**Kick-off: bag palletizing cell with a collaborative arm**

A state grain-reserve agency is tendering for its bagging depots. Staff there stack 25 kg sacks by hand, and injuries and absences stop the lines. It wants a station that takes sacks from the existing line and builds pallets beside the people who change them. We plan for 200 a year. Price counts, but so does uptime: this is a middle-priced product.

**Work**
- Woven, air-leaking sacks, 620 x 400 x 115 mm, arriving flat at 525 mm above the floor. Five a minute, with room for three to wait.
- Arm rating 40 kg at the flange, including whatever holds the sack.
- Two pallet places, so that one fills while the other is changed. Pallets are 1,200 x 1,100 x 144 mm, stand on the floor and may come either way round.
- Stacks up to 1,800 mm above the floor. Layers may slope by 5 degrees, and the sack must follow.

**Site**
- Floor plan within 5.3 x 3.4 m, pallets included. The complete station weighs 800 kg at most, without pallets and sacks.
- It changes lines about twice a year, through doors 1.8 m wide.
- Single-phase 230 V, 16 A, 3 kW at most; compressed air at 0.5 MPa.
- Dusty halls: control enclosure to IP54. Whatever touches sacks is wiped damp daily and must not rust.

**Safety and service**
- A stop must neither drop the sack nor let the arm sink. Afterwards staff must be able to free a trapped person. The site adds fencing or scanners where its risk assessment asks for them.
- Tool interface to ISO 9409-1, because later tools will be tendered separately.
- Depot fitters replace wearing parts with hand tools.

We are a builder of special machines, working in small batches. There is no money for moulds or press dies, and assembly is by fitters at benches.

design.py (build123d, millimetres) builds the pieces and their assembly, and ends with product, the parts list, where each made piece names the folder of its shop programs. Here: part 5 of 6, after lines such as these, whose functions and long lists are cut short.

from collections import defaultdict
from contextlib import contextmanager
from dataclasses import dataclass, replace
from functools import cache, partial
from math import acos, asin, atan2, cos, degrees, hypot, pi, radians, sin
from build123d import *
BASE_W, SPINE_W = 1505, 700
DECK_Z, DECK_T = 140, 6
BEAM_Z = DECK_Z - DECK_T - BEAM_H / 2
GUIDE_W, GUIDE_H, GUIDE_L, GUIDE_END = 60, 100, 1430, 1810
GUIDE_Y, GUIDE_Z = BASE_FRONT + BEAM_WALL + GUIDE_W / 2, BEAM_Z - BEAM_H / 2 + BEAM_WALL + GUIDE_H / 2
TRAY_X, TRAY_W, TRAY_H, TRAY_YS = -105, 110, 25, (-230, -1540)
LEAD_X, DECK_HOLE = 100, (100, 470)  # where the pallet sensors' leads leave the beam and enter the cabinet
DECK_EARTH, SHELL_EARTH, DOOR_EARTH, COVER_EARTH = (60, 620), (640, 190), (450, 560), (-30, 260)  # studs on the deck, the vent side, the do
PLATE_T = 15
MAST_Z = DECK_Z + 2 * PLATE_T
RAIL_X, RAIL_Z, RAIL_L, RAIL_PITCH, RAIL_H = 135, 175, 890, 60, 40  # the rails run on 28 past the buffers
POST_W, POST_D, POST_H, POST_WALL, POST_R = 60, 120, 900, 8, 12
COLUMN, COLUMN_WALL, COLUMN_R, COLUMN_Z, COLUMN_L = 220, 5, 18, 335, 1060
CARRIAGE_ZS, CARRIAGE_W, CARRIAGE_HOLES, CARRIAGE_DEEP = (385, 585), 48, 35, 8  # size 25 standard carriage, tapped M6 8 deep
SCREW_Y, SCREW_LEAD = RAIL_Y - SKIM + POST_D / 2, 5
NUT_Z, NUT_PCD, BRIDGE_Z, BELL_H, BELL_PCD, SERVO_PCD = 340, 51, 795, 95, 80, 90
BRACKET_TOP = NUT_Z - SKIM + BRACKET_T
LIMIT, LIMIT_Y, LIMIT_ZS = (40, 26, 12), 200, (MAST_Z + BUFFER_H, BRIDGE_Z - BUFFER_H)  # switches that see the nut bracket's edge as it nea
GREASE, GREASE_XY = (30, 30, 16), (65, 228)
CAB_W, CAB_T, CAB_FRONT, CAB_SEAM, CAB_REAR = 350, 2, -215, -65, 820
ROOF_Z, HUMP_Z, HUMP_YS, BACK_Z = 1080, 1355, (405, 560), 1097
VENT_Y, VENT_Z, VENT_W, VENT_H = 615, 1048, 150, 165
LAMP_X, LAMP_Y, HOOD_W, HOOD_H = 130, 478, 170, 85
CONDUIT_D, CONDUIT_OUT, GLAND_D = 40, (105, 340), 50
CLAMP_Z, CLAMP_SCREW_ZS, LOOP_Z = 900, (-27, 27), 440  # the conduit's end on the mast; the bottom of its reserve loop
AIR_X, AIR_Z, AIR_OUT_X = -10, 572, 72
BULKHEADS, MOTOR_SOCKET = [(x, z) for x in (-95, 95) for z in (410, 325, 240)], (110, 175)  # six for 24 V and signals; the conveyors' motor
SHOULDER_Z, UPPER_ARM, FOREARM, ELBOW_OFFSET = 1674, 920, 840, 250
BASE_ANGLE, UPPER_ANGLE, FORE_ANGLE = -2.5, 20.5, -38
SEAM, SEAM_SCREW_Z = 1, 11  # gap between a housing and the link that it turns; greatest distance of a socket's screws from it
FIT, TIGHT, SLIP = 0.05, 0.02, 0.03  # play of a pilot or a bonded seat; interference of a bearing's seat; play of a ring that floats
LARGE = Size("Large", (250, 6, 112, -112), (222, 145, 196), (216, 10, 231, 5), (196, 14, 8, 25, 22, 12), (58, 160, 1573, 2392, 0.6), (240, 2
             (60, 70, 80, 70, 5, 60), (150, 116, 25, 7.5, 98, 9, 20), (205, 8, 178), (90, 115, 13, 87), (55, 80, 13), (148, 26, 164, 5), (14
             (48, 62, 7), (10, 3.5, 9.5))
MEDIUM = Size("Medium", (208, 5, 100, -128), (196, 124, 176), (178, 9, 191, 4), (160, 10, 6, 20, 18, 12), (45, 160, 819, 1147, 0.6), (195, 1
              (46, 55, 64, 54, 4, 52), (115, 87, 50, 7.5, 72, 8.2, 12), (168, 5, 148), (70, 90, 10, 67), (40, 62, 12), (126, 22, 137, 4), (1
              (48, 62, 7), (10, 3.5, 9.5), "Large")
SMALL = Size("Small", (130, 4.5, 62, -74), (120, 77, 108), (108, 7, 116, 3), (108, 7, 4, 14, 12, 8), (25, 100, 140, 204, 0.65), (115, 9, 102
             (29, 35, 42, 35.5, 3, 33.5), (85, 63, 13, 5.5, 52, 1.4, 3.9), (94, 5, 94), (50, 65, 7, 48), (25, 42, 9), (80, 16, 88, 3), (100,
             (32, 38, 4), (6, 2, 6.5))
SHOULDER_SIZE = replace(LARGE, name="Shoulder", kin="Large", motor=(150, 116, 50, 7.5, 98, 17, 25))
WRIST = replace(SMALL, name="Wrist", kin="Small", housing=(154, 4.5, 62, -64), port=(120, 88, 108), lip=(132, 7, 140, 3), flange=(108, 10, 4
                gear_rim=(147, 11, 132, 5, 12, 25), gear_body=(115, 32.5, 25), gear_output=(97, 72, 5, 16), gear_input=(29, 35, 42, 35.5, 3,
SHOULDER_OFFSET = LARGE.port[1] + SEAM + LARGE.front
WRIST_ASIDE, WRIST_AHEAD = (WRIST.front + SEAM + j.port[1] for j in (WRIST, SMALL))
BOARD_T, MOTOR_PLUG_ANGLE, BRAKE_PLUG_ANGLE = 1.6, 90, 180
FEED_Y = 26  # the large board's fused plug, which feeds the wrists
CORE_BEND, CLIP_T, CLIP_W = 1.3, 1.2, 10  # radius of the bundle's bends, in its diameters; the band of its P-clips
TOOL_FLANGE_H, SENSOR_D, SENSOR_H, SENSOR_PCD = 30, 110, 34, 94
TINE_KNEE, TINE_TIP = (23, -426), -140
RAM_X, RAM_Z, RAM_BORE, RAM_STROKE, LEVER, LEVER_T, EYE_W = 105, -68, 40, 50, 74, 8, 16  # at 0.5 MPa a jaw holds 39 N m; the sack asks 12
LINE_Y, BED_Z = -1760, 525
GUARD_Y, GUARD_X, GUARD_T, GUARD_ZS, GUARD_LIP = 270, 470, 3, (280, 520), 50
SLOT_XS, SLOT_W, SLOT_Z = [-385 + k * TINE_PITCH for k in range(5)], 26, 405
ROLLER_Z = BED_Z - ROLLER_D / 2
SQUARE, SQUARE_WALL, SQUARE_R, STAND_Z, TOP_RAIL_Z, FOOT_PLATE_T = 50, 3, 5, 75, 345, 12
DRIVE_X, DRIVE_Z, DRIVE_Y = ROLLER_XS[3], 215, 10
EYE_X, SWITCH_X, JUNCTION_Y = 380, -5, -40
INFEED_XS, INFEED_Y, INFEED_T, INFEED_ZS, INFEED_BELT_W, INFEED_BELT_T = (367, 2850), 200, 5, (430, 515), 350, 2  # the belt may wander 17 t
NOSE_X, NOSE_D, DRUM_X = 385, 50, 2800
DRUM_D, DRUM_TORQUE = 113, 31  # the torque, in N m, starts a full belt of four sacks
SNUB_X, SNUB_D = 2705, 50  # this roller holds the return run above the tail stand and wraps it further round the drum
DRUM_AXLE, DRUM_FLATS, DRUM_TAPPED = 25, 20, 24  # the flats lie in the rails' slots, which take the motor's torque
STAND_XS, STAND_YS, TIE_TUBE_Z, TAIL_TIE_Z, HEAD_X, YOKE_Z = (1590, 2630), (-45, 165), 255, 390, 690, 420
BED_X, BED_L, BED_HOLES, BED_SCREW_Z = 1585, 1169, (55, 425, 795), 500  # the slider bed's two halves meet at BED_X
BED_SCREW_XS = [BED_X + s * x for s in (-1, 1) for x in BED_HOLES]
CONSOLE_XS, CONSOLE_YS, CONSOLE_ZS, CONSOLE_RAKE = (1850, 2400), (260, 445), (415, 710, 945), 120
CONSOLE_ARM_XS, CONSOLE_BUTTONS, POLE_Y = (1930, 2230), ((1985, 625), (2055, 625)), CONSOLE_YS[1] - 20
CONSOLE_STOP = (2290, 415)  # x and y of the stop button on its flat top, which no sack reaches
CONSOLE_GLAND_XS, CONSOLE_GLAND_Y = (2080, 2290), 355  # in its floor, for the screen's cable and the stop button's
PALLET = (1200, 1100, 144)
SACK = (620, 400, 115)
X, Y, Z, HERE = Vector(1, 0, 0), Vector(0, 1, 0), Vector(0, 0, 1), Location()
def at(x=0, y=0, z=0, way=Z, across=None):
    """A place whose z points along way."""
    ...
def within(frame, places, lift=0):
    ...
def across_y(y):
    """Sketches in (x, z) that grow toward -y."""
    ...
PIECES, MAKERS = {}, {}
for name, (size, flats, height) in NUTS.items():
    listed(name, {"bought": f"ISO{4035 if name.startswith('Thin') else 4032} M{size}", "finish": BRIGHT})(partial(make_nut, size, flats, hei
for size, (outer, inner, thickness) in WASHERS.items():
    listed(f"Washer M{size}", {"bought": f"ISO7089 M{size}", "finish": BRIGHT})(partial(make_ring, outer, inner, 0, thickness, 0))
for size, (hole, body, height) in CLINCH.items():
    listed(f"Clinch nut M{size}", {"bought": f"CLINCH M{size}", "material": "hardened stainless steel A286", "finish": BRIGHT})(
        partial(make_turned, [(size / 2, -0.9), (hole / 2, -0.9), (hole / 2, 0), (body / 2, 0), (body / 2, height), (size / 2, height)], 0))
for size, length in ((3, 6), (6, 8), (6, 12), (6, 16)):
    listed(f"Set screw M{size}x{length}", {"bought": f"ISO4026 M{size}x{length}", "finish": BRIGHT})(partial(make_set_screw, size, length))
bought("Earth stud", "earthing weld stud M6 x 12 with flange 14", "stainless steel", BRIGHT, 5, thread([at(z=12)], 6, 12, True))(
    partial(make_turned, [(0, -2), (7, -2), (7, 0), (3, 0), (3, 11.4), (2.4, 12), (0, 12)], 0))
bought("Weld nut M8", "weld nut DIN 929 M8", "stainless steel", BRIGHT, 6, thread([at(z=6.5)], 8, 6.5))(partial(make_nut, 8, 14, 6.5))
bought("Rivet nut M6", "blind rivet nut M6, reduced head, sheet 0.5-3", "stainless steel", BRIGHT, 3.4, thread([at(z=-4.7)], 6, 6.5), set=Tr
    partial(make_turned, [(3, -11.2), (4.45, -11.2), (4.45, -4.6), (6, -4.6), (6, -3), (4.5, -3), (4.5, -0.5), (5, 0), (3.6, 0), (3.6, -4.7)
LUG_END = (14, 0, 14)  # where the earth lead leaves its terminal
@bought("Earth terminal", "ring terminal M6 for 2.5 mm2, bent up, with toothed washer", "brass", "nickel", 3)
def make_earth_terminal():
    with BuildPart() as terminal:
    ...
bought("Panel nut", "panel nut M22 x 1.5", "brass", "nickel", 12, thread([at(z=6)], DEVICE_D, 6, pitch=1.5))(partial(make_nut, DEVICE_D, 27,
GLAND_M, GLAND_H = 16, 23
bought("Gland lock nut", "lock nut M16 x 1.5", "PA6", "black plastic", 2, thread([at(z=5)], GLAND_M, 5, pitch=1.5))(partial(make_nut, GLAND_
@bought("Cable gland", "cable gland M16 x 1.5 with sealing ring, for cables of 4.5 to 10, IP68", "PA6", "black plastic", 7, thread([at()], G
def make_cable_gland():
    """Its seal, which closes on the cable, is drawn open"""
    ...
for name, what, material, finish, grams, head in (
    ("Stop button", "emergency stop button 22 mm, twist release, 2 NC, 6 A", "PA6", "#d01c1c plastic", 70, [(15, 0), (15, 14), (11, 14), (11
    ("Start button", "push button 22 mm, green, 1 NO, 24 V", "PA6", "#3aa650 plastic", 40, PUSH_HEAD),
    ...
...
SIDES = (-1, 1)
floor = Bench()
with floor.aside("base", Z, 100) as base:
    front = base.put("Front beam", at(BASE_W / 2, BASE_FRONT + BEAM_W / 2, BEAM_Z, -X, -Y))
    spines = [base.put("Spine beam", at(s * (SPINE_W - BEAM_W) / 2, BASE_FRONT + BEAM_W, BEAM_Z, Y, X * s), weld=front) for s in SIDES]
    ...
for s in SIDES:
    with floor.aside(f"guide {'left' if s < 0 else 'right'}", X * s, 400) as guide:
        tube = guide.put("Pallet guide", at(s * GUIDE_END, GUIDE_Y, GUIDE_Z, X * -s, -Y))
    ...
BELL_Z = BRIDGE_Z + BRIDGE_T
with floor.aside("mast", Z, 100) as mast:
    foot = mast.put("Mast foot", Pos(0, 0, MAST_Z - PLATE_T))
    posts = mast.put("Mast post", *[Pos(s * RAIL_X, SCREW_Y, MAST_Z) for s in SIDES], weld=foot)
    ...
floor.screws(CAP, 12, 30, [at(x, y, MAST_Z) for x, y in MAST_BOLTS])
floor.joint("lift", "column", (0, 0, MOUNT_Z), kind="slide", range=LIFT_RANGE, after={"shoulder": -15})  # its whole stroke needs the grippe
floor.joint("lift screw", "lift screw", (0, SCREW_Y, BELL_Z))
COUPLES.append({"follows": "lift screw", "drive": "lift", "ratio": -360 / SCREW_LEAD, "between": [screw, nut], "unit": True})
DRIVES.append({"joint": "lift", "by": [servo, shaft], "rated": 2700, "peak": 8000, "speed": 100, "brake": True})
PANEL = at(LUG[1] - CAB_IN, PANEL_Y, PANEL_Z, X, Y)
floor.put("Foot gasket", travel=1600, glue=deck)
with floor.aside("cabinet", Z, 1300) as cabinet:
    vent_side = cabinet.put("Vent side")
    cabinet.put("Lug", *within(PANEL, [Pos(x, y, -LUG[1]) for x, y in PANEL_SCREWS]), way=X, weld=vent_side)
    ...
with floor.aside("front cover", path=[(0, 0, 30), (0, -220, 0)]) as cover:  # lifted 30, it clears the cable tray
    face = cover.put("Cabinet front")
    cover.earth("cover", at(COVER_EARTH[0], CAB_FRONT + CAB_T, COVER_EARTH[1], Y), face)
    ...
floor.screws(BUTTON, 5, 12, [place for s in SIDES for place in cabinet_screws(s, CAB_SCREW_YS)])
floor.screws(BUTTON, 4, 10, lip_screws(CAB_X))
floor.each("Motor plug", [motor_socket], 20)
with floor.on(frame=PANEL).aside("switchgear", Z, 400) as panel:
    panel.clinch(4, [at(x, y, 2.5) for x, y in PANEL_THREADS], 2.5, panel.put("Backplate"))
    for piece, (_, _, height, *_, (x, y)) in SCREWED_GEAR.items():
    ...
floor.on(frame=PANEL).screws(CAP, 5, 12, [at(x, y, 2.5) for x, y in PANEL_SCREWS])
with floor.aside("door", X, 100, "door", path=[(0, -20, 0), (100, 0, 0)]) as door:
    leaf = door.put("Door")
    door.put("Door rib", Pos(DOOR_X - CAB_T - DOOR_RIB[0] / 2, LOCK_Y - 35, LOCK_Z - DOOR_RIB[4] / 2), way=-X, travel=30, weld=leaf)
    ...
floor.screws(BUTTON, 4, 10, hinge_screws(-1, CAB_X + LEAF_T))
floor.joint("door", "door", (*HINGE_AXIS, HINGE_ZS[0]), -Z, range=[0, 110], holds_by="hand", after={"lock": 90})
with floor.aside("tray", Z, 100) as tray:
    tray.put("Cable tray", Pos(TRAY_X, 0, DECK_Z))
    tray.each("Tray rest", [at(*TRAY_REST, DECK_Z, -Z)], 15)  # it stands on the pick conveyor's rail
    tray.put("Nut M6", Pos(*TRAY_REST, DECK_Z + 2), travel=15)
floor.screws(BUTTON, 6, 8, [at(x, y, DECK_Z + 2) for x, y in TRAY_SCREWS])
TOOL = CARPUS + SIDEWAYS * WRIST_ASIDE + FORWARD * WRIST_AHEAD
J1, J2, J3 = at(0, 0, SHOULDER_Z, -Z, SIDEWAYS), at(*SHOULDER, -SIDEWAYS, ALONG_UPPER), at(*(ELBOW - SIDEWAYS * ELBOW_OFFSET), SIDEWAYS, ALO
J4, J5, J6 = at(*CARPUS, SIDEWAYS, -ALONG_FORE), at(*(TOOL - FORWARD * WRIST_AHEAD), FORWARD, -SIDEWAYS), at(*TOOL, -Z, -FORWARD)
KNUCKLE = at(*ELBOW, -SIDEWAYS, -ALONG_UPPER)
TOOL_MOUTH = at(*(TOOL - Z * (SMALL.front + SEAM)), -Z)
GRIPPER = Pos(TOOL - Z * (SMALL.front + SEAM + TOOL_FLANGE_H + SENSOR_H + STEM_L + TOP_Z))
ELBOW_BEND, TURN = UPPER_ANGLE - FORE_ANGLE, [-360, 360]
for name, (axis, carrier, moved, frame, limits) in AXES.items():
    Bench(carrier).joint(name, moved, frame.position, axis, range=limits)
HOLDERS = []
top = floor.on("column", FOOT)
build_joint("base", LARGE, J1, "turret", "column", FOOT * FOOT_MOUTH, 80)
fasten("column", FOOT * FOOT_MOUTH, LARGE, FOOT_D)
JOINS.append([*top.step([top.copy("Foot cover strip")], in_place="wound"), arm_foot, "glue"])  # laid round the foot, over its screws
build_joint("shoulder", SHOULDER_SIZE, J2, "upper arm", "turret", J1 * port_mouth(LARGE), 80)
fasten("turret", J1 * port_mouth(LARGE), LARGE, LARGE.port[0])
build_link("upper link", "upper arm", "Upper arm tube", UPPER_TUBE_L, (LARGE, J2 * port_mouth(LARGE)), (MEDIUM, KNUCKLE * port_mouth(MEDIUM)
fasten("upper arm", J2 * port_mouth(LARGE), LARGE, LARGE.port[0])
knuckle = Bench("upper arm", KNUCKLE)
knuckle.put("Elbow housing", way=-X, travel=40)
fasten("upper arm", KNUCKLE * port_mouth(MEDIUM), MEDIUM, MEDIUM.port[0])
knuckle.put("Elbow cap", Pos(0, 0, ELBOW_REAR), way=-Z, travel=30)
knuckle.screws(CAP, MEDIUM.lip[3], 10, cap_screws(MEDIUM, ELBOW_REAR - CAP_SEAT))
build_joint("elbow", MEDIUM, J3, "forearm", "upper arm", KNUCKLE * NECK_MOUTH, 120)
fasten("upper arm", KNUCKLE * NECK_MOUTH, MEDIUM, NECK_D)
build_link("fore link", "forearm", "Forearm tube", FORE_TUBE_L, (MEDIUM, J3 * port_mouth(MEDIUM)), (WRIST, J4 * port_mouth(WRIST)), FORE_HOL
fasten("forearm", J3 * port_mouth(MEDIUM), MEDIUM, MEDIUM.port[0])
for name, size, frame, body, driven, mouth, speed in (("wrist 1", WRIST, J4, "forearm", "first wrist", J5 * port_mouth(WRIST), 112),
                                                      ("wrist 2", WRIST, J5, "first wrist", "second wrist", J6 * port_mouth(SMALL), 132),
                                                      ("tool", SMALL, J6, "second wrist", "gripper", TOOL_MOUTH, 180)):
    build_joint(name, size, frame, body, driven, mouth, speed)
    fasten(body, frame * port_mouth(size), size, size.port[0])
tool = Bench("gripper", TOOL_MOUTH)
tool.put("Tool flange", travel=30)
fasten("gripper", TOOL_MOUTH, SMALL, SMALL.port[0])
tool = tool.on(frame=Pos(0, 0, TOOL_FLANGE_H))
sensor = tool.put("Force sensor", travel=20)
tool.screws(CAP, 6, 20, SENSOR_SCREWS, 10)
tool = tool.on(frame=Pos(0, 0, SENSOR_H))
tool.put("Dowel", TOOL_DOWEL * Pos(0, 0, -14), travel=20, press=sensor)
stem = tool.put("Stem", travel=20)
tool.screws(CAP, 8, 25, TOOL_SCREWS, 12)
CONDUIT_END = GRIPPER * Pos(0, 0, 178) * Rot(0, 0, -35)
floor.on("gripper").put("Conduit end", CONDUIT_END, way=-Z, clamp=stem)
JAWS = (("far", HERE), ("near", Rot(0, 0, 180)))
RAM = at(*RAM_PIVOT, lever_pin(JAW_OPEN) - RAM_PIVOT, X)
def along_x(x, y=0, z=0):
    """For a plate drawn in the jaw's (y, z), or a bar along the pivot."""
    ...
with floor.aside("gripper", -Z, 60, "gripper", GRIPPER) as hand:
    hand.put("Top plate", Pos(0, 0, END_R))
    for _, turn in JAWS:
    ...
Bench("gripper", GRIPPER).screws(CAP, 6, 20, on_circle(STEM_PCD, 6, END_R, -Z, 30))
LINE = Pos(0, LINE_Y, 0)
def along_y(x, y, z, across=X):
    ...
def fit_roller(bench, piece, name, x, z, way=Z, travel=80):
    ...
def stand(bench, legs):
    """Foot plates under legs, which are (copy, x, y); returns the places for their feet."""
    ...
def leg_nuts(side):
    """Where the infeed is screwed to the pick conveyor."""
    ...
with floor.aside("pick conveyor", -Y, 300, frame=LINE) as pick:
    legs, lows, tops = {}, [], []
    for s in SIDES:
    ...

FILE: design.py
with floor.aside("infeed", X, 400, frame=LINE) as infeed:
    head = infeed.put("Head bar", along_y(HEAD_X, 8 - INFEED_OUT, TIE_TUBE_Z))
    for s in SIDES:
        infeed.put("Bar end", at(HEAD_X, s * (INFEED_OUT - 8), TIE_TUBE_Z, Y * s), way=Y * s, weld=head)
    ties, legs = [head, head], []
    for piece, z, start, x in (("Head tie", TIE_TUBE_Z, HEAD_X, STAND_XS[0]), ("Tail tie", TAIL_TIE_Z, *STAND_XS)):
        ties = [infeed.put(piece, along_x(start + HALF, y, z), way=X, weld=other) for y, other in zip(STAND_YS, ties)]
        pair = [infeed.put("Infeed leg", Pos(x, y, STAND_Z), way=X, weld=tie) for y, tie in zip(STAND_YS, ties)]
        infeed.put("Leg tie", along_y(x, STAND_YS[0] + HALF, TIE_TUBE_Z), weld=pair)
        infeed.put("Yoke", Pos(x, 0, 0), weld=pair)
        legs += [(leg, x, y) for y, leg in zip(STAND_YS, pair)]
        far_tie, ties = ties[1], pair
    feet = stand(infeed, legs)
    arms = infeed.put("Console arm", *[along_y(x, STAND_YS[1] + HALF, TAIL_TIE_Z) for x in CONSOLE_ARM_XS], way=Y, weld=far_tie)
    bottom = infeed.put("Console floor", Pos(0, 0, CONSOLE_ZS[0]), weld=arms)
    front = infeed.put("Console front", weld=[bottom, *arms])
    back = infeed.put("Console back", Pos(CONSOLE_XS[0] + 2, 0, 0) * across_y(CONSOLE_YS[1]).location, way=Y, weld=[bottom, front, *arms])
    side = infeed.put("Console pole side", along_x(CONSOLE_XS[0]), way=-X, weld=[bottom, front, back])
    infeed.put("Console side", along_x(CONSOLE_XS[1] - 2), way=X, weld=[bottom, front, back])
    infeed.each("Cable gland", [at(x, CONSOLE_GLAND_Y, CONSOLE_ZS[0], -Z) for x in CONSOLE_GLAND_XS], 15)
    infeed.each("Gland lock nut", [at(x, CONSOLE_GLAND_Y, CONSOLE_ZS[0] + 2) for x in CONSOLE_GLAND_XS], 390, Plane(CONSOLE_SCREEN).z_dir * 200)  # through the screen's opening
    infeed.put("Panel grommet", at(CONSOLE_XS[0], POLE_Y, POLE_ZS[0] - 25, -X), way=-X, travel=10, snap=side)
    infeed.feet("Conveyor foot", "Nut M12", feet, STAND_Z - FOOT_PLATE_T)
    infeed.earth("console", at(CONSOLE_SCREEN.position.X + 90, CONSOLE_YS[1] - 2, CONSOLE_ZS[1] - 60, -Y), back, Z * 130, Plane(CONSOLE_SCREEN).z_dir * 200)
    infeed.clinch(4, within(CONSOLE_SCREEN, screen_screws(INFEED_SCREEN)), 2, front)
    infeed.clinch(4, [at(CONSOLE_XS[0], POLE_Y - 26, z, -X) for z in POLE_SCREW_ZS], 2, side)
    levels = [POLE_ZS[1] + sum(m[2] for m in LIGHT_MODULES[:k]) for k in range(len(LIGHT_MODULES))]
    infeed.unit("Light pole", *[(m[0], None, Pos(0, 0, z)) for m, z in zip(LIGHT_MODULES, levels)], place=Pos(POLE_X, POLE_Y, 0), way=-X)
    infeed.screws(BUTTON, 4, 8, [at(CONSOLE_XS[0] - 3, POLE_Y - 26, z, -X) for z in POLE_SCREW_ZS])
    with infeed.aside("belt bed", Z, 100) as bed:
        bed.put("Slider bed", *[Pos(BED_X, 0, 0) * Rot(0, 0, turn) for turn in (180, 0)])
        for s in SIDES:
            with bed.aside(f"{'far' if s > 0 else 'near'} rail", Y * s, 100) as wall:
                rail = wall.put("Infeed rail", across_y(s * INFEED_Y + INFEED_T * (s > 0)).location)
                wall.put("Weld nut M8", *[at(x, s * INFEED_Y, z, Y * -s) for x, z in RAIL_SCREWS], way=Y * -s, travel=10, weld=rail)
                wall.put("Jack lug", along_x(JACK_X - JACK_BLOCK / 2, s * (INFEED_OUT + JACK_BLOCK / 2), DRUM_Z), way=Y * s, travel=10, weld=rail)
            bed.screws(BUTTON, 5, 16, [at(x, s * INFEED_OUT, BED_SCREW_Z, Y * s) for x in BED_SCREW_XS])
            bed.each("Nut M5", [at(x, s * (INFEED_Y - 2), BED_SCREW_Z, Y * -s) for x in BED_SCREW_XS], 15)
        _, nose = fit_roller(bed, "Nose roller", "nose roller", NOSE_X, NOSE_Z)
        _, snub = fit_roller(bed, "Snub roller", "snub roller", SNUB_X, SNUB_Z, -Z)
        stator, drum = fit_roller(bed, "Drum motor", "drum", DRUM_X, DRUM_Z, X, 100)
        bed.screws(BUTTON, 8, 16, [at(x, s * INFEED_OUT, z, Y * s) for s in SIDES for x, z in ((NOSE_X, NOSE_Z), (SNUB_X, SNUB_Z))])
        drum_ends = [at(DRUM_X, s * INFEED_OUT, DRUM_Z, Y * s) for s in SIDES]
        bed.each("Tension block", drum_ends, 30)
        bed.screws(BUTTON, 8, 40, drum_ends, JACK_BLOCK)
        belt = bed.step([bed.copy("Infeed belt")], in_place="wound")[0]
        for s in SIDES:
            with bed.on(frame=at(DRUM_X - JACK_BLOCK / 2, s * (INFEED_OUT + JACK_BLOCK / 2), DRUM_Z, -X)).aside(f"{'far' if s > 0 else 'near'} jack", Z, 50) as jack:
                jack.put("Jack screw", Pos(0, 0, JACK_L))
                jack.put("Thin nut M8", Pos(0, 0, DRUM_X - JACK_X), way=-Z, travel=60)
    infeed.screws(BUTTON, 8, 16, [at(x, s * (INFEED_OUT + 4), z, Y * s) for s in SIDES for x, z in YOKE_SCREWS])
    for piece, (x, z) in zip(("Reset button", "Start button"), CONSOLE_BUTTONS):
        infeed.device(piece, at(x, CONSOLE_YS[0], z, -Y), 2)
    infeed.each("Stop label", [at(*CONSOLE_STOP, CONSOLE_ZS[2])], 20)
    infeed.device("Stop button", at(*CONSOLE_STOP, CONSOLE_ZS[2] + 2), 4)
    JOINS.append([*infeed.on(frame=CONSOLE_SCREEN).unit("Infeed screen", "Infeed screen glass", travel=50), "glue"])
    infeed.screws(BUTTON, 4, 12, within(CONSOLE_SCREEN, screen_screws(INFEED_SCREEN), 8))
    for s, piece in zip(SIDES, ("Head plate", "Far head plate")):
        infeed.put(piece, Pos(0, 0, sum(HEAD_ZS) / 2) * Rot(90 - 90 * s, 0, 0), way=Y * s)
        infeed.screws(BUTTON, 8, 16, [at(x, s * (INFEED_OUT + 3), z, Y * s) for x, z in ((HEAD_SCREW_XS[0], HEAD_ZS[1]), (HEAD_X, HEAD_ZS[1]), (HEAD_X, HEAD_ZS[0]))])
floor.on(frame=LINE).screws(CAP, 6, 16, leg_nuts(-1) + leg_nuts(1), 3, 260)
COUPLES.append({"follows": "nose roller", "drive": "drum", "between": [nose, drum], "belt": belt})
COUPLES.append({"follows": "snub roller", "drive": "drum", "between": [snub, drum], "belt": belt, "crossed": True})
DRIVES.append({"joint": "drum", "by": [stator, drum], "rated": DRUM_TORQUE, "peak": 46, "speed": 510})

# ---------------------------------------- Pallets and sacks ----------------------------------------

PALLET_FRONT, PALLET_SIDE = GUIDE_Y + GUIDE_W / 2, BASE_W / 2 + 3
LEFT_PALLET = Pos(-PALLET_SIDE - PALLET[1] / 2, PALLET_FRONT + PALLET[0] / 2, 0)
RIGHT_PALLET = Pos(PALLET_SIDE + PALLET[0] / 2, PALLET_FRONT + PALLET[1] / 2, 0) * Rot(0, 0, 90)
left, right = floor.put("Pallet", LEFT_PALLET), floor.on("empty pallet").put("Pallet", RIGHT_PALLET)
floor.on("empty pallet").put("Slip sheet", RIGHT_PALLET * Pos(0, 0, PALLET[2]), rests=right)
floor.joint("empty pallet", "empty pallet", RIGHT_PALLET.position, Y, "slide", range=[0, 300], loose=True)  # it lies against its guide until a truck draws it off
LAYER = [Pos(-335, s * (SACK[0] / 2 + 1), PALLET[2]) * Rot(0, 0, 90) for s in SIDES] + [Pos(215, k * (SACK[1] + 2), PALLET[2]) for k in (-1, 0, 1)]
floor.put("Sack", *within(LEFT_PALLET, LAYER), rests=left)

# ======================================== Cables and air ========================================

CABLES = []
RUBBER, GREY, ORANGE, BLUE, EARTH = "black rubber", "#8b8d90 plastic", "#d9701a plastic", "#1f63d0 plastic", "#8fbf26 plastic"
YELLOW, NYLON = "#e0b814 plastic", "#e8e6dc plastic"  # the stop circuit; grease lines


def hose(diameter, finish, *points):
    """A free curve; each point is (body, position, direction)."""
    CABLES.append({"d": diameter, "finish": finish, "through": [[body, rounded(p, 2), rounded(Vector(way).normalized(), 4)] for body, p, way in points]})


def path(body, frame, *points):
    return [(body, (frame * Pos(*p)).position) for p in points]


def runs(diameter, *corner_points, bend=3.5):
    """Straight runs between corners (body, position), which are rounded to bend diameters."""
    ways = [(b - a).normalized() for (_, a), (_, b) in zip(corner_points, corner_points[1:])]
    points = [(*corner_points[0], ways[0])]
    for (body, corner), u, v in zip(corner_points[1:], ways, ways[1:]):
        back = bend * diameter * (v - u).length / (v + u).length
        if u.dot(v) < 0.5:
            middle = corner + (v - u).normalized() * (hypot(back, bend * diameter) - bend * diameter)
            points += [(body, corner - u * back, u), (body, middle, u + v), (body, corner + v * back, v)]
        else:
            points += [(body, corner - u * back, u), (body, corner + v * back, v)]
    points.append((*corner_points[-1], ways[-1]))
    return [p for p, after in zip(points, points[1:]) if (after[1] - p[1]).length > 0.3] + points[-1:]


def cable(diameter, finish, *corner_points, bend=3.5):
    hose(diameter, finish, *runs(diameter, *corner_points, bend=bend))


def fixed(*points, frame=HERE):
    return path("frame", frame, *points)


# ---------------------------------------- In the arm ----------------------------------------


# In the arm the bus is a bundle of single cores, which twist singly. In each cable tube they lie in one slack, open turn, between the grip on the board and the next clip or gland.
# At 360 degrees a core's skin shears 3% at most, as does that of a robot cable of 10 at 350 degrees a metre.
THIN_CORE, POWER_CORES, SLACK_SPREAD = 1.3, {"Large": 2.5, "Small": 1.3}, 2.6  # diameters of the cores; how far the slack turn opens the bundle


def cores(j):
    """Diameter, finish and place in the bundle: the CAN pair, three pairs for the motors' 48 V, the brakes' and the gates' supply."""
    power = POWER_CORES[j.name]
    thin = [(THIN_CORE, finish, (X * (j.leads[0] - THIN_CORE) / 2).rotate(Axis.Z, angle)) for angle, finish in ((30, GREY), (210, GREY), (90, YELLOW), (270, YELLOW))]
    return thin[:2] + [(power, finish, (X * (power + FIT)).rotate(Axis.Z, 60 * k)) for k, finish in enumerate((ORANGE, RUBBER) * 3)] + thin[2:]


def carried(points, offset):
    """The points, moved aside by an offset that turns with their direction."""
    result = []
    for (body, position, way), (*_, before) in zip(points, points[:1] + points):
        u, v = before.normalized(), way.normalized()
        offset = offset - (u + v) * (offset.dot(v) / (1 + u.dot(v)))
        result.append((body, position + offset, v))
    return result


def slack_turn(start, end, offset, share):
    """A core's place at that share of the way along a cable tube."""
    angle, spread = 360 * share - degrees(sin(2 * pi * share)), 1 + (SLACK_SPREAD - 1) * sin(pi * share) ** 2
    return start + (end - start) * share + offset.rotate(Axis((0, 0, 0), end - start), angle) * spread


def loom(j, *legs, count=10):
    """The bus along one leg of corners, or along two with the slack turn between them."""
    legs = [runs(j.leads[0], *leg, bend=CORE_BEND) for leg in legs]
    middle, k = sum(legs, []), len(legs[0])
    for diameter, finish, place in cores(j)[:count]:
        points = carried(middle, Plane((0, 0, 0), z_dir=middle[0][2]).from_local_coords(place))
        if len(legs) > 1:
            body, start, _ = middle[k - 1]
            turn = partial(slack_turn, start, middle[k][1], points[k - 1][1] - start)
            points[k:k] = [(body, turn(n / 10), turn(n / 10 + 0.01) - turn(n / 10 - 0.01)) for n in range(1, 10)]
        hose(diameter, finish, *points)


def plug_level(j, plug):
    """plug is the size of joint whose bus plugs it shares."""
    return j.board_z - BOARD_T - plug.plugs[2]


def by_axis(j, body, frame, *onward):
    """Two legs: from the contacts of the board's inner plug through its grip, and from the cable tube's far end onward."""
    level = plug_level(j, j)
    return path(body, frame, (peg_xs(j)[0] - j.pegs[0], 0, level), (0, 0, level), (0, 0, j.board_z + 14)), [*path(body, frame, (0, 0, j.front - 10)), *onward]


def by_port(j, body, frame, feed=False):
    """From the side port past the motor housing, through its clip, to the contacts of the bus plug or the wrists' feed on the board's flat."""
    (aside, above), (plug, y) = clip_centre(j), (SMALL, -FEED_Y) if feed else (j, 0)
    lane, level = hypot(j.case[2] / 2 + above, aside), plug_level(j, plug)
    return path(body, frame, (lane, y, min(0, j.waist - j.leads[0] - 2)), (lane, y, level), (board_flat(j) - 2 * plug.pegs[0], y, level))


def to_next(j, body, frame, size, driven, next_frame):
    """The two legs through a joint whose output flange sits in the side port of the next."""
    return by_axis(j, body, frame, *path(driven, frame, (0, 0, j.front + SEAM + j.grip)), *by_port(size, driven, next_frame))


def joint_leads(j, body, frame):
    """The stator's and the brake's leads, over the board's rim to their studs and their plug; leads that lie side by side are drawn as one"""
    top = j.board_z - BOARD_T
    for angle, d, finish, start, z, clear, plug in (
        (MOTOR_PLUG_ANGLE, j.leads[1], ORANGE, j.motor[0] / 2 - 3, motor_leads(j).position.Z, j.case[2] / 2, j.plugs[0]),
        (BRAKE_PLUG_ANGLE, 1.6, GREY, j.brake[0] / 2, j.brake_back + 4, j.brake[0] / 2, j.plugs[1]),
    ):
        lane, crest = max(clear + 3 * d, j.board[0] / 2 + d, start + 3.6 * d, plug + 7.2 * d), top - 3.5 * d - 3
        cable(d, finish, *path(body, frame * Rot(0, 0, angle), (start, 0, z), (lane, 0, z), (lane, 0, crest), (plug, 0, crest), (plug, 0, top)))


for joint in ((LARGE, "turret", J1), (SHOULDER_SIZE, "upper arm", J2), (MEDIUM, "forearm", J3), (WRIST, "forearm", J4), (WRIST, "first wrist", J5), (SMALL, "second wrist", J6)):
    joint_leads(*joint)
SPIRAL_TOP = COLUMN_Z + COLUMN_L + PLATE_T + GLAND_H  # where the spiral cable's jacket ends
loom(LARGE, *by_axis(LARGE, "turret", J1, *path("column", HERE, (0, 0, SPIRAL_TOP))))
loom(LARGE, *to_next(SHOULDER_SIZE, "upper arm", J2, LARGE, "turret", J1))
loom(LARGE, *by_axis(MEDIUM, "forearm", J3, *path("upper arm", KNUCKLE, (0, 0, 0)), *by_port(SHOULDER_SIZE, "upper arm", J2)))
loom(SMALL, by_port(MEDIUM, "forearm", J3, feed=True)[::-1] + by_port(WRIST, "forearm", J4))
loom(SMALL, *to_next(WRIST, "forearm", J4, WRIST, "first wrist", J5))
loom(SMALL, *to_next(WRIST, "first wrist", J5, SMALL, "second wrist", J6))
loom(SMALL, *by_axis(SMALL, "second wrist", J6, *path("gripper", TOOL_MOUTH, (0, 0, TOOL_FLANGE_H - 3))), count=4)

# ---------------------------------------- In the cabinet ----------------------------------------

WIRING_X = 70  # the plane in which the wires cross in front of the switchgear


def terminal(piece, shift=0, seat=0, level=0):
    """From a unit's terminals out to the wiring plane."""
    _, _, height, depth, *_, where = (SCREWED_GEAR | CLIPPED_GEAR)[piece]
    u, v = where if piece in SCREWED_GEAR else (where[seat][0], DIN_ROWS[where[seat][1]])
    start = (PANEL * Pos(u + shift, v + 7 - height / 2, depth - 11.5)).position
    return fixed(start, (WIRING_X + level, start.Y, start.Z))


def behind(piece, level=0):
    """From the back of a device in the rear wall to the wiring plane."""
    x, z = BACK_DEVICES[piece]
    y = CAB_REAR - 40 + 2 * (piece == "Stop button")
    return fixed((x, y, z), (x, y - 28, z), *([(WIRING_X + level, y - 28, z)] if abs(WIRING_X + level - x) > 45 else []))


def stud(name, reach):
    """From reach above an earth stud down to its terminal."""
    body, place = EARTHS[name]
    return path(body, place, Vector(LUG_END) + Z * reach, LUG_END)


def to_module(shift, level):
    return terminal("Input and output module", shift, 0, level)[::-1]


for diameter, finish, start, end, level in (
    (6, RUBBER, ("Breaker", 8), ("Mains filter", -10), 0), (6, RUBBER, ("Mains filter", 10), ("Terminal row", 28), 0), (6, RUBBER, ("Terminal row", 18), ("Arm supply", -18), 8),
    (5, RUBBER, ("Terminal row", 8), ("Lift drive", -18), 16), (5, RUBBER, ("Terminal row", -2), ("Control supply", -18), 16), (7, ORANGE, ("Arm supply", 15), ("Arm breaker", 1), 26),
    (6, ORANGE, ("Arm breaker", -1), ("Contactor", -10), 8), (3, YELLOW, ("Safety relay", -3), ("Contactor", 14), 54), (3, YELLOW, ("Safety relay", 3), ("Lift drive", 4), 66),
    (3, BLUE, ("Control supply", -9), ("Lift drive", 10), 48), (4, BLUE, ("Control supply", -24), ("Input and output module", 12), 8),
    (6, ORANGE, ("Contactor", 0), ("Contactor", 0, 1), 0), (5, ORANGE, ("Contactor", -14, 1), ("Braking resistor", 0), 36), (4, BLUE, ("Control supply", 0), ("Controller", -25), 42),
    (4, BLUE, ("Control supply", 18), ("Safety relay", -5), 48), (3, YELLOW, ("Safety relay", 2), ("Contactor", 14, 1), 54), (4, GREY, ("Controller", -12), ("Input and output module", 36), 48),
    (4, GREY, ("Controller", 25), ("Lift drive", -6), 54), (3, GREY, ("Controller", 12), ("Safety relay", 5), 60),
    (5, RUBBER, ("Terminal row", -20), ("Conveyor breaker", -3), 24), (4, RUBBER, ("Conveyor breaker", 3), ("Inverter", -8), 0), (4, RUBBER, ("Conveyor breaker", 0), ("Inverter", -15, 1), 12),
    (3, YELLOW, ("Safety relay", -5), ("Inverter", -2), 62), (3, YELLOW, ("Safety relay", -1), ("Inverter", -2, 1), 70),
    (3, GREY, ("Input and output module", 40), ("Inverter", 4), 42), (3, GREY, ("Input and output module", 32), ("Inverter", 4, 1), 58),
    (5, ORANGE, ("Inverter", 13), ("Terminal row", 23), 32), (5, ORANGE, ("Inverter", 13, 1), ("Terminal row", 13), 50),
    (4, ORANGE, ("Arm supply", 24), ("Brake breaker", 3), 34), (3, ORANGE, ("Brake breaker", -3), ("Safety expander", -4), 8), (3, YELLOW, ("Safety relay", -7), ("Safety expander", 7), 20),
    (4, GREY, ("Input and output module", -20), ("Safety expander", -7), -8),
):
    cable(diameter, finish, *terminal(*start, level=level), *terminal(*end, level=level)[::-1])
cable(4, EARTH, *terminal("Terminal row", -32, 0, -20), *fixed((WIRING_X - 20, SHELL_EARTH[0], SHELL_EARTH[1] + 60)), *stud("shell", 150))
cable(4, EARTH, *terminal("Terminal row", -29, 0, -10), *stud("base", 200))
cable(4, EARTH, *terminal("Terminal row", -26, 0, 0), *fixed((WIRING_X, 520, 430)), *stud("door", 60))
cable(6, RUBBER, *behind("Mains inlet"), *fixed((90, CAB_REAR - 68, 820), (0, CAB_REAR - 68, 820)), *behind("Isolator")[1::-1])
cable(6, RUBBER, *fixed((10, CAB_REAR - 30, BACK_DEVICES["Isolator"][1]), (WIRING_X + 66, CAB_REAR - 30, BACK_DEVICES["Isolator"][1])), *terminal("Breaker", -8, 0, 66)[::-1])
cable(4, YELLOW, *behind("Stop button", 74), *terminal("Safety relay", 0, 0, 74)[::-1])
cable(4, YELLOW, *behind("Release switch", 44), *terminal("Safety expander", 0, 0, 44)[::-1])
cable(3, GREY, *behind("Start button", 80), *to_module(28, 80))
cable(3, GREY, *behind("Reset button", 70), *to_module(20, 70))
for s in SIDES:
    cable(3, GREY, *fixed((s * LAMP_X, LAMP_Y, HUMP_Z - 40), (s * LAMP_X, LAMP_Y, 1200), (WIRING_X + 20, LAMP_Y + 40 + 4 * s, 1150)), *to_module(4 * s, 20))
cable(3, GREY, *fixed((0, LAMP_Y, HUMP_Z - 12), (0, LAMP_Y, 1200), (WIRING_X + 26, LAMP_Y + 28, 1150)), *to_module(-12, 26))
cable(3, GREY, *fixed((50 - CAB_X, VENT_Y + 58, VENT_Z), (WIRING_X + 30, VENT_Y + 58, VENT_Z)), *terminal("Control supply", 9, 0, 30)[::-1])
cable(5, GREY, *fixed((0, 0, -40), (0, 0, -90), frame=SCREEN_PLACE), *fixed((WIRING_X + 85, 620, 1080)), *terminal("Controller", 0, 0, 85)[::-1])
SERVO_PLUG = Vector(0, SCREW_Y + 40, BELL_Z + BELL_H + 95)
cable(8, ORANGE, *fixed(SERVO_PLUG, SERVO_PLUG + Y * 90, (WIRING_X + 40, 400, 900)), *terminal("Lift drive", 16, 0, 40)[::-1])

for k, z in enumerate(LIMIT_ZS):
    x = POST_W / 2 - RAIL_X + LIMIT[2] / 2
    cable(4, GREY, *fixed((x, LIMIT_Y + LIMIT[0] / 2, z), (x, 295, z), (-50 + 10 * k, 385, z), (WIRING_X - 5 * k, 410, 470)), *terminal("Lift drive", -12 + 3 * k, 0, -5 * k)[::-1])
GREASE_Z = BRACKET_TOP + GREASE[2] / 2
for k, (s, z) in enumerate([(s, z) for s in SIDES for z in CARRIAGE_ZS]):  # grease lines, to each carriage's side port and to the ball nut
    x, y, level, port = GREASE_XY[0] + 6 + 5 * (s > 0), SADDLE_Y + 14 + 5 * (z > CARRIAGE_ZS[0]), GREASE_Z + (3 if z > CARRIAGE_ZS[0] else -3), s * (RAIL_X - CARRIAGE_W / 2)
    rise = [(s * (RAIL_X - 59), y, level), (s * (RAIL_X - 59), y, z), (port, y, z)] if z > CARRIAGE_ZS[0] else [(port, y, level)]
    cable(4, NYLON, *path("column", HERE, (x, GREASE_XY[1] - GREASE[1] / 2, level), *[(x, y, level)] * (s < 0 or len(rise) == 1), *rise))
cable(4, NYLON, *path("column", HERE, (GREASE_XY[0] - GREASE[0] / 2, SCREW_Y, GREASE_Z), (20, SCREW_Y, GREASE_Z)))

# The arm's cable, the air tube, the conveyors' cables and the cover's earth lie flat on the mast's foot, 15 below the column at its lowest.
# Inside the column the arm's cable is a spiral cable, which gives with the lift's stroke; only its first and last turns are drawn
COIL_R, COIL_TURNS, UNDER_Z = 70, 2, MAST_Z + 5


def coil(body, low, high):
    quarters = 4 * COIL_TURNS
    return [(body, (X * COIL_R).rotate(Axis.Z, -90 * k) + Z * (low + (high - low) * k / quarters), (-Y).rotate(Axis.Z, -90 * k) + Z * ((high - low) / quarters / (1.57 * COIL_R))) for k in range(quarters + 1)]


feed = runs(LARGE.leads[0], *terminal("Contactor", 6, 1, 80), *fixed((WIRING_X + 80, 450, 380), (76, 400, UNDER_Z), (76, 90, UNDER_Z)))
for finish, start in ((GREY, ("Controller", 18)), (YELLOW, ("Safety expander", 4))):  # the CAN pair, and the brakes' and gates' supplies, which join the arm's cable
    cable(4, finish, *terminal(*start, level=80), *fixed((WIRING_X + 80, 450, 380), (76, 400, UNDER_Z), (76, 300, UNDER_Z)))

riser = runs(LARGE.leads[0], *path("column", HERE, (0, 0, COLUMN_Z + COLUMN_L - 20), (0, 0, SPIRAL_TOP)))
hose(LARGE.leads[0], RUBBER, *feed, *coil("frame", UNDER_Z + 8, 320), *coil("column", 1130, 1280), *riser)
cable(4, EARTH, *stud("cover", 60)[::-1], *fixed((-82, -40, UNDER_Z), (-82, 400, UNDER_Z), (WIRING_X - 30, 420, 420)), *terminal("Terminal row", -23, 0, -30)[::-1])

for s in SIDES:
    y = GUIDE_Y + GUIDE_W / 2 - SENSOR_L
    lane = y - 18
    cable(4, GREY, *fixed((s * PALLET_SENSOR_X, y, GUIDE_Z), (s * PALLET_SENSOR_X, lane, GUIDE_Z), (s * (PALLET_SENSOR_X - 55), lane + 13, GUIDE_Z - 30), (s * 300, lane + 13, GUIDE_Z - 30), (s * LEAD_X, lane, BEAM_Z),
                          (s * LEAD_X, -800, BEAM_Z), (s * LEAD_X, -760, 14), (DECK_HOLE[0] + 2.5 * s, 300, 14),
                          (DECK_HOLE[0] + 2.5 * s, DECK_HOLE[1], 14), (DECK_HOLE[0] + 2.5 * s, DECK_HOLE[1], 500)), *to_module(-32 + 4 * s, 30 + 5 * s))

# ---------------------------------------- Along the arm, to the gripper ----------------------------------------


def holder(k):
    body, place = HOLDERS[k]
    way = Plane(place).z_dir
    return [(body, place.position + way * 15 * s, way) for s in SIDES]


END_MOUTH = CONDUIT_END * at(*END_SOCKET, -X)
# The conduit is clamped to the mast and hangs in a loop, which pays 650 out through the roof's guide as the lift rises and the base turns; its weight draws it back
CONDUIT_IN, LOOP_R = Vector(-RAIL_X, CONDUIT_OUT[1], CLAMP_Z + 15), (CONDUIT_OUT[0] + RAIL_X) / 2
LOOP = [("frame", Vector(LOOP_R - RAIL_X, CONDUIT_OUT[1], LOOP_Z + LOOP_R) + (-X * LOOP_R).rotate(Axis.Y, -angle), (-Z).rotate(Axis.Y, -angle)) for angle in range(0, 181, 45)]
CONDUIT = [
    ("frame", CONDUIT_IN, -Z), *LOOP, ("frame", (*CONDUIT_OUT, ROOF_Z - 20), Z), ("frame", (*CONDUIT_OUT, ROOF_Z + 40), Z), ("column", (92, 315, 1500), (0.1, -0.2, 1)),
    ("turret", (215, 175, 1770), (0.3, -0.7, 0.65)), ("upper arm", (205, -10, 1828), (-0.4, -1, 0)), *holder(0), *holder(1),
    ("upper arm", (410, -850, 2130), (-0.15, -1, 0.15)), ("upper arm", (240, -975, 2115), (-1, -0.25, -0.15)), ("forearm", (10, -1015, 2050), (-0.9, -0.3, -0.4)), *holder(2), *holder(3),
    ("forearm", (-85, -1580, 1610), (-0.3, -0.6, -0.7)), ("first wrist", (-140, -1725, 1380), (-0.05, -0.4, -1)), ("gripper", (-70, -1805, 1210), (0.6, -0.35, -0.7)),
    ("gripper", (95, -1830, 1152), (1, -0.1, 0)), ("gripper", (228, -1825, 1235), (0.1, 0.15, 1)), ("gripper", (205, -1757, 1308), (-0.65, 0.7, 0.15)), ("gripper", END_MOUTH.position, Plane(END_MOUTH).z_dir),
]
hose(CONDUIT_D, "#232427 rubber", *CONDUIT, ("gripper", (END_MOUTH * Pos(0, 0, 8)).position, Plane(END_MOUTH).z_dir))


def to_valve(shift):
    """Through the conduit, out of its end fitting and down to the valve. In the conduit, tube and lead are drawn on its centre line"""
    outlet, port = CONDUIT_END * at(*(END_OUTLET + Z * shift), Y), (GRIPPER * Pos(VALVE_X + 32, -32, TOP_Z + 35 + 2 * shift)).position
    aside = Vector(shift, 0, shift)
    return [*CONDUIT, ("gripper", outlet.position, Plane(outlet).z_dir), ("gripper", Vector(205, -1668, 1296) + aside, (0.8, -0.6, -0.3)), ("gripper", Vector(222, -1722, 1235) + aside, (0, -0.4, -1)),
            ("gripper", Vector(180, -1735, 1180) + aside, (-1, 0.15, -0.15)), ("gripper", port + (40, -6, 0), -X), ("gripper", port, -X)]


for (side, turn), s in zip(JAWS, (1, -1)):
    for k, z in enumerate(PORT_ZS):
        port = (turn * RAM * Pos(-PORT_R, 0, z)).position
        lane = port.X - s * 25
        over = s * (78 + 10 * k) if k else -s * 78
        start = Vector(VALVE_X - 20 + 12 * k + 24 * (s > 0), 40 * (1 if over > 0 else -1), TOP_Z + 20)
        cable(6, GREY, *path("gripper", GRIPPER, start, (start.X, over, start.Z), (start.X, over, -8)), *path(f"{side} cylinder", GRIPPER, (lane - s * 45, port.Y, port.Z), port), bend=3.2)
    reed = (turn * RAM * Pos(0, -RAM_BORE / 2 - 2, PISTON_Z + 10)).position  # the reed switches' lead
    cable(3, RUBBER, *path("gripper", GRIPPER, (VALVE_X - 32, s * 20, TOP_Z + 30), (-130, s * 20, TOP_Z + 30), (-130, s * 20, 20)), *path(f"{side} cylinder", GRIPPER, (reed.X, reed.Y, -15), reed))
OVER = CONDUIT_IN + Z * 90
hose(8, BLUE, *runs(8, *fixed((AIR_OUT_X, CAB_FRONT + AIR_Y + 18, AIR_Z), (AIR_OUT_X, -150, AIR_Z), (AIR_OUT_X, -150, 330), (-73, -150, 330), (-73, -150, UNDER_Z), (-73, 410, UNDER_Z),
                             (-73, 410, OVER.Z), OVER, CONDUIT_IN + Z * 20)), *to_valve(-4.5))
hose(5, GREY, *runs(5, *terminal("Safety expander", -2, 0, -15), *fixed((WIRING_X - 15, 430, OVER.Z + 20), (OVER.X, 430, OVER.Z + 20), OVER + Z * 20, CONDUIT_IN + Z * 20)), *to_valve(4.5))

# ---------------------------------------- To the conveyors ----------------------------------------

TRAY_Z, ON_RAIL = DECK_Z + 7, STAND_Z + SQUARE + 7
BOX_BACK = Vector(RAIL_START, LINE_Y + JUNCTION_Y, LOW_RAIL_Z + 60)
cable(8, BLUE, *fixed((AIR_X - 98, CAB_FRONT + AIR_Y, AIR_Z), (-145, CAB_FRONT + AIR_Y, AIR_Z), (-172, CAB_FRONT + AIR_Y, 350), (-135, CAB_FRONT + AIR_Y, TRAY_Z), (-135, TRAY_YS[1] - 45, TRAY_Z)),
      *fixed((-400, 100, ON_RAIL), (-435, -60, ON_RAIL), (-435, -195, ON_RAIL), (-365, -205, ON_RAIL), (-345, -260, ON_RAIL), (-55, -260, ON_RAIL), (-55, -120, COUPLING_Z), (COUPLING_X, -120, COUPLING_Z),
             (COUPLING_X, SHIELD_Y + 38, COUPLING_Z), frame=LINE))
(CONTROL_X, CONTROL_Z), (SOCKET_X, SOCKET_Z) = BULKHEADS[2], MOTOR_SOCKET
cable(9, GREY, *fixed((SOCKET_X, CAB_FRONT - POWER_PLUG_L, SOCKET_Z), (SOCKET_X, CAB_FRONT - 90, SOCKET_Z), (-80, CAB_FRONT - 90, SOCKET_Z + 2), (-80, -450, TRAY_Z), (-95, TRAY_YS[1] - 60, TRAY_Z), (-230, LINE_Y + 110, TRAY_Z + 10),
                      BOX_BACK + (110, 40, 0), BOX_BACK + Y * 40))  # both motors' phases, screened
cable(9, GREY, *fixed((SOCKET_X, CAB_FRONT + 40, SOCKET_Z), (SOCKET_X, -135, SOCKET_Z), (92, -40, UNDER_Z), (92, 400, UNDER_Z), (WIRING_X + 62, 440, 420)), *terminal("Terminal row", 3, 0, 62)[::-1])
cable(8, GREY, *fixed((CONTROL_X, CAB_FRONT - 6, CONTROL_Z), (CONTROL_X, CAB_FRONT - 50, CONTROL_Z), (-115, CAB_FRONT - 95, TRAY_Z), (-115, TRAY_YS[1] - 52, TRAY_Z), (-240, LINE_Y + 122, TRAY_Z + 10),
                      BOX_BACK + (110, 55, 0), BOX_BACK + Y * 55))  # 24 V, signals and both channels of the console's stop button
for diameter, finish, x, level, end in ((6, GREY, 4, 2, ("Input and output module", -38)), (5, YELLOW, -2, 78, ("Safety relay", 4))):
    cable(diameter, finish, *fixed((CONTROL_X + x, CAB_FRONT + 40, CONTROL_Z), (CONTROL_X + x, -150, CONTROL_Z), (CONTROL_X + x, -120, UNDER_Z), (CONTROL_X + x, 385, UNDER_Z), (WIRING_X + level, 420, 400)),
          *terminal(*end, level=level)[::-1])
SWITCH_BACK, MOTOR_BACK = Vector(SWITCH_X, LINE_Y + 74 - GUARD_Y, 250), Vector(DRIVE_X, LINE_Y + DRIVE_Y - 170, DRIVE_Z + 39)
cable(5, GREY, *fixed(BOX_BACK + (0, -30, 30), BOX_BACK + (80, -30, 30), (-330, LINE_Y - 100, 300), SWITCH_BACK + (-40, 90, 50), SWITCH_BACK + (-40, 60, 0), SWITCH_BACK - X * 40))
cable(6, RUBBER, *fixed(BOX_BACK + (0, -50, 30), BOX_BACK + (80, -50, 30), (-330, LINE_Y - 150, 290), MOTOR_BACK + (0, 10, 36), MOTOR_BACK + Y * 10))
EYE_BACK = Vector(EYE_X - 25, LINE_Y + GUARD_Y + 19, GUARD_ZS[1] + 55)
cable(4, GREY, *fixed(EYE_BACK, EYE_BACK + Y * 20, EYE_BACK + (0, 20, -250), (260, LINE_Y + GUARD_Y + 39, 200), (260, LINE_Y + 120, 200), (-240, LINE_Y + 120, 200), BOX_BACK + (110, 70, 20), BOX_BACK + (0, 70, 20)))
NOSE_BACK, NOSE_OUT = ((LINE * NOSE_EYE_PLACE * Pos(0, 0, -depth)).position for depth in (22, 42))
cable(4, GREY, *fixed(NOSE_BACK, NOSE_OUT, NOSE_OUT - X * 33, NOSE_OUT + (-33, 0, -100), BOX_BACK + (65, 170, 80), BOX_BACK + (65, 82, 40), BOX_BACK + (0, 82, 40)))
CONSOLE_IN = Vector(CONSOLE_GLAND_XS[0], LINE_Y + CONSOLE_GLAND_Y, CONSOLE_ZS[0] - 85)


def along_infeed(shift):
    """From the junction box along the frames, towards the console."""
    points = (BOX_BACK + (0, 95, 0), BOX_BACK + (130, 95, 0), (-220, LINE_Y + 125, 170), (300, LINE_Y + 125, 200), (600, LINE_Y + 60, 220), (800, LINE_Y + 50, 200), (1000, LINE_Y + 50, CONSOLE_IN.Z))
    return fixed(*[Vector(p) + Y * shift for p in points])


cable(8, GREY, *along_infeed(0), *fixed((CONSOLE_IN.X, LINE_Y + 50, CONSOLE_IN.Z), CONSOLE_IN, CONSOLE_IN + Z * 270), *fixed((0, 0, -90), (0, 0, -40), frame=LINE * CONSOLE_SCREEN))
for x, z in CONSOLE_BUTTONS:
    y = LINE_Y + CONSOLE_YS[0] + 40
    cable(3, GREY, *fixed((x, y, z), (x, y + 40, z)), *fixed((x - sum(CONSOLE_XS) / 2, -40, -70), (x - sum(CONSOLE_XS) / 2, -40, -40), frame=LINE * CONSOLE_SCREEN))
cable(5, YELLOW, *along_infeed(-8), *fixed((CONSOLE_GLAND_XS[1], 42, CONSOLE_IN.Z), *[(CONSOLE_GLAND_XS[1], CONSOLE_GLAND_Y, z) for z in (CONSOLE_IN.Z, 480)],
                                           (*CONSOLE_STOP, 620), (*CONSOLE_STOP, CONSOLE_ZS[2] - 38), frame=LINE))
cable(4, GREY, *fixed((POLE_X, POLE_Y, POLE_ZS[1]), (POLE_X, POLE_Y, POLE_ZS[0] - 25), (POLE_X + 70, POLE_Y, POLE_ZS[0] - 25), frame=LINE), *fixed((-180, 0, -70), (-180, 0, -40), frame=LINE * CONSOLE_SCREEN))
cable(4, EARTH, *fixed(BOX_BACK + (0, 95, 22), BOX_BACK + (39, 95, 22)), *stud("conveyor", 41))
cable(4, EARTH, *fixed((100, -40, -40), (100, -40, -65), frame=LINE * CONSOLE_SCREEN), *stud("console", 40))
cable(6, RUBBER, *along_infeed(-16), *fixed((DRUM_X, 34, CONSOLE_IN.Z), (DRUM_X, INFEED_Y - 4, CONSOLE_IN.Z), (DRUM_X, INFEED_Y - 4, DRUM_Z - DRUM_AXLE / 2), frame=LINE))

# ======================================== The cell at work ========================================


def pose(x, y, z, lift=0, tilt=0):
    """Joint values that bring the jaws' pivots to (x, y, z), with the tool plumb and the jaws along the conveyor."""
    aside = SHOULDER_OFFSET - ELBOW_OFFSET + WRIST_ASIDE
    out = (x * x + y * y - aside**2) ** 0.5
    base = degrees(atan2(x, -y) - atan2(aside, out)) - BASE_ANGLE
    ahead, above = out - WRIST_AHEAD, z + TOOL.Z - GRIPPER.position.Z - SHOULDER_Z - lift
    span = hypot(ahead, above)
    upper, fore = (degrees(atan2(above, ahead) + s * acos((a * a + span * span - b * b) / (2 * a * span))) for s, a, b in ((1, UPPER_ARM, FOREARM), (-1, FOREARM, UPPER_ARM)))
    values = {"lift": lift, "base": base, "shoulder": UPPER_ANGLE - upper, "elbow": upper - fore - ELBOW_BEND, "wrist 1": fore - FORE_ANGLE, "wrist 2": tilt, "tool": -base}
    return {name: round(value, 2) for name, value in values.items()}


def jaws(shut):
    return {f"{side} stroke": -RAM_OUT * shut for side, _ in JAWS}


PICK_X, PICK_Z = SLOT_XS[-1] - TINE_XS[-1], ROLLER_Z - TINE_KNEE[1]
DROP = (LEFT_PALLET * Pos(-215, -SACK[1], PALLET[2] + SACK[2] + 45 - TINE_KNEE[1])).position
SHOW = [
    {"move": {**pose(PICK_X, LINE_Y, PICK_Z + 220), "pulley": -720, "drum": -380}, "seconds": 1},
    {"move": pose(PICK_X, LINE_Y, PICK_Z), "seconds": 0.7},
    {"move": jaws(True), "seconds": 0.5},
    {"move": pose(PICK_X, LINE_Y, PICK_Z + 300, 120), "seconds": 1.2},
    {"move": pose(-1050, -1250, PICK_Z + 250, 0, 8), "seconds": 1.2},
    {"move": pose(DROP.X, DROP.Y, DROP.Z + 250, -40), "seconds": 1.2},
    {"move": pose(*DROP, -130), "seconds": 1.2},
    {"move": jaws(False), "seconds": 0.5},
    {"move": pose(DROP.X, DROP.Y, DROP.Z + 450, -20), "seconds": 1.4},
    {"move": dict.fromkeys(pose(*DROP), 0), "seconds": 1.5},
]

def copies(piece):
    return [place * MAKERS[piece]() for place in PLACES[piece]]


if __name__ == "__main__":
    assembly = Compound(children=[
        *copies("Front beam"),  # Front beam
        *copies("Spine beam"),  # Spine beam
        *copies("Rear beam"),  # Rear beam
        *copies("Anchor nut plate"),  # Anchor nut plate
        *copies("Cross beam"),  # Cross beam
        *copies("Wing end"),  # Wing end
        *copies("Wing beam"),  # Wing beam
        *copies("Foot boss"),  # Foot boss
        *copies("Front deck"),  # Front deck
        *copies("Deck"),  # Deck
        *copies("Mast pad"),  # Mast pad
        *copies("Lug"),  # Lug
        *copies("Beam grommet"),  # Beam grommet
        *copies("Hole plug"),  # Hole plug
        *copies("Deck grommet"),  # Deck grommet
        *copies("Earth stud"),  # Earth stud
        *copies("Earth terminal"),  # Earth terminal
        *copies("Nut M6"),  # Nut M6
        *copies("Base foot"),  # Base foot
        *copies("Thin nut M16"),  # Thin nut M16
        *copies("Pallet guide"),  # Pallet guide
        *copies("Nut strip"),  # Nut strip
        *copies("Pallet sensor"),  # Pallet sensor
        *copies("Button screw M10x20"),  # Button screw M10x20
        *copies("Anchor"),  # Anchor
        *copies("Cap screw M10x25"),  # Cap screw M10x25
        *copies("Mast foot"),  # Mast foot
        *copies("Mast post"),  # Mast post
        *copies("Bridge"),  # Bridge
        *copies("Rail shoulder"),  # Rail shoulder
        *copies("Buffer"),  # Buffer
        *copies("Limit switch"),  # Limit switch
        *copies("Cap screw M4x16"),  # Cap screw M4x16
        *copies("Conduit clamp"),  # Conduit clamp
        *copies("Cap screw M6x16"),  # Cap screw M6x16
        *copies("Rail"),  # Rail
        *copies("Cap screw M6x20"),  # Cap screw M6x20
        *copies("Carriage"),  # Carriage
        *copies("Column"),  # Column
        *copies("Column cap"),  # Column cap
        *copies("Cable gland"),  # Cable gland
        *copies("Saddle"),  # Saddle
        *copies("Nut bracket"),  # Nut bracket
        *copies("Carriage shoulder"),  # Carriage shoulder
        *copies("Push bar"),  # Push bar
        *copies("Grease block"),  # Grease block
        *copies("Cap screw M4x20"),  # Cap screw M4x20
        *copies("Set screw M6x8"),  # Set screw M6x8
        *copies("Washer M6"),  # Washer M6
        *copies("Motor bell"),  # Motor bell
        *copies("Thrust bearing outer ring"),  # Thrust bearing outer ring
        *copies("Thrust bearing inner ring"),  # Thrust bearing inner ring
        *copies("Bearing clamp"),  # Bearing clamp
        *copies("Cap screw M5x16"),  # Cap screw M5x16
        *copies("Washer M8"),  # Washer M8
        *copies("Cap screw M8x30"),  # Cap screw M8x30
        *copies("Ball screw"),  # Ball screw
        *copies("Ball nut"),  # Ball nut
        *copies("Cap screw M6x25"),  # Cap screw M6x25
        *copies("Lock nut"),  # Lock nut
        *copies("Coupling"),  # Coupling
        *copies("Lift servo"),  # Lift servo
        *copies("Lift servo shaft"),  # Lift servo shaft
        *copies("Cap screw M12x30"),  # Cap screw M12x30
        *copies("Foot gasket"),  # Foot gasket
        *copies("Vent side"),  # Vent side
        *copies("Cabinet back"),  # Cabinet back
        *copies("Cabinet roof"),  # Cabinet roof
        *copies("Door side"),  # Door side
        *copies("Seam lip"),  # Seam lip
        *copies("Clinch nut M4"),  # Clinch nut M4
        *copies("Column wiper"),  # Column wiper
        *copies("Cover wiper"),  # Cover wiper
        *copies("Filter fan"),  # Filter fan
        *copies("Button screw M4x10"),  # Button screw M4x10
        *copies("Exit filter"),  # Exit filter
        *copies("Touchscreen"),  # Touchscreen
        *copies("Touchscreen glass"),  # Touchscreen glass
        *copies("Button screw M4x12"),  # Button screw M4x12
        *copies("Stop label"),  # Stop label
        *copies("Stop button"),  # Stop button
        *copies("Panel nut"),  # Panel nut
        *copies("Start button"),  # Start button
        *copies("Reset button"),  # Reset button
        *copies("Release switch"),  # Release switch
        *copies("Isolator"),  # Isolator
        *copies("Mains inlet"),  # Mains inlet
        *copies("Beacon"),  # Beacon
        *copies("Lamp hood"),  # Lamp hood
        *copies("Cap screw M4x10"),  # Cap screw M4x10
        *copies("Conduit gland"),  # Conduit gland
        *copies("Gland nut"),  # Gland nut
        *copies("Cabinet front"),  # Cabinet front
        *copies("Panel grommet"),  # Panel grommet
        *copies("Bulkhead socket"),  # Bulkhead socket
        *copies("Motor socket"),  # Motor socket
        *copies("Air unit"),  # Air unit
        *copies("Air bowl"),  # Air bowl
        *copies("Air knob"),  # Air knob
        *copies("Air gauge"),  # Air gauge
        *copies("Button screw M4x8"),  # Button screw M4x8
        *copies("Button screw M5x12"),  # Button screw M5x12
        *copies("Motor plug"),  # Motor plug
        *copies("Backplate"),  # Backplate
        *copies("Arm supply"),  # Arm supply
        *copies("Controller"),  # Controller
        *copies("Lift drive"),  # Lift drive
        *copies("Braking resistor"),  # Braking resistor
        *copies("Mains filter"),  # Mains filter
        *copies("Long DIN rail"),  # Long DIN rail
        *copies("Breaker"),  # Breaker
        *copies("Control supply"),  # Control supply
        *copies("Contactor"),  # Contactor
        *copies("Arm breaker"),  # Arm breaker
        *copies("Safety relay"),  # Safety relay
        *copies("Safety expander"),  # Safety expander
        *copies("Brake breaker"),  # Brake breaker
        *copies("Input and output module"),  # Input and output module
        *copies("Terminal row"),  # Terminal row
        *copies("Conveyor breaker"),  # Conveyor breaker
        *copies("Inverter"),  # Inverter
        *copies("Cap screw M5x12"),  # Cap screw M5x12
        *copies("Door"),  # Door
        *copies("Door rib"),  # Door rib
        *copies("Door gasket"),  # Door gasket
        *copies("Hinge fixed leaf"),  # Hinge fixed leaf
        *copies("Hinge moving leaf"),  # Hinge moving leaf
        *copies("Lock body"),  # Lock body
        *copies("Lock spindle"),  # Lock spindle
        *copies("Lock tongue"),  # Lock tongue
        *copies("Button screw M5x8"),  # Button screw M5x8
        *copies("Cable tray"),  # Cable tray
        *copies("Tray rest"),  # Tray rest
        *copies("Button screw M6x8"),  # Button screw M6x8
        *copies("Mount plate"),  # Mount plate
        *copies("Cap screw M12x55"),  # Cap screw M12x55
        *copies("Mount pin"),  # Mount pin
        *copies("Arm foot"),  # Arm foot
        *copies("Cap screw M12x40"),  # Cap screw M12x40
        *copies("Large housing"),  # Large housing
        *copies("Large motor housing"),  # Large motor housing
        *copies("Large lead bush"),  # Large lead bush
        *copies("Large wave spring"),  # Large wave spring
        *copies("Large bearing outer ring"),  # Large bearing outer ring
        *copies("Large bearing inner ring"),  # Large bearing inner ring
        *copies("Large stator"),  # Large stator
        *copies("Large windings"),  # Large windings
        *copies("Large reducer case"),  # Large reducer case
        *copies("Large reducer output"),  # Large reducer output
        *copies("Large wave generator"),  # Large wave generator
        *copies("Large rotor shaft"),  # Large rotor shaft
        *copies("Cap screw M5x10"),  # Cap screw M5x10
        *copies("Large rotor"),  # Large rotor
        *copies("Large brake"),  # Large brake
        *copies("Large brake disc"),  # Large brake disc
        *copies("Large rotor encoder ring"),  # Large rotor encoder ring
        *copies("Set screw M3x6"),  # Set screw M3x6
        *copies("Cap screw M8x40"),  # Cap screw M8x40
        *copies("Large P-clip"),  # Large P-clip
        *copies("Large output flange"),  # Large output flange
        *copies("Large O-ring"),  # Large O-ring
        *copies("Large cable tube"),  # Large cable tube
        *copies("Large tube bearing outer ring"),  # Large tube bearing outer ring
        *copies("Large tube bearing inner ring"),  # Large tube bearing inner ring
        *copies("Large output encoder ring"),  # Large output encoder ring
        *copies("Standoff M4"),  # Standoff M4
        *copies("Large drive board"),  # Large drive board
        *copies("Read head"),  # Read head
        *copies("Power transistor"),  # Power transistor
        *copies("Large core grip"),  # Large core grip
        *copies("Cap screw M4x8"),  # Cap screw M4x8
        *copies("Large cap"),  # Large cap
        *copies("Large heat block"),  # Large heat block
        *copies("Thermal pad"),  # Thermal pad
        *copies("Countersunk screw M8x25"),  # Countersunk screw M8x25
        *copies("Foot cover strip"),  # Foot cover strip
        *copies("Shoulder motor housing"),  # Shoulder motor housing
        *copies("Shoulder stator"),  # Shoulder stator
        *copies("Shoulder windings"),  # Shoulder windings
        *copies("Shoulder rotor shaft"),  # Shoulder rotor shaft
        *copies("Shoulder rotor"),  # Shoulder rotor
        *copies("Shoulder cable tube"),  # Shoulder cable tube
        *copies("Shoulder cap"),  # Shoulder cap
        *copies("Shoulder heat block"),  # Shoulder heat block
        *copies("Upper arm tube"),  # Upper arm tube
        *copies("Link band"),  # Link band
        *copies("Link holder"),  # Link holder
        *copies("Large collar"),  # Large collar
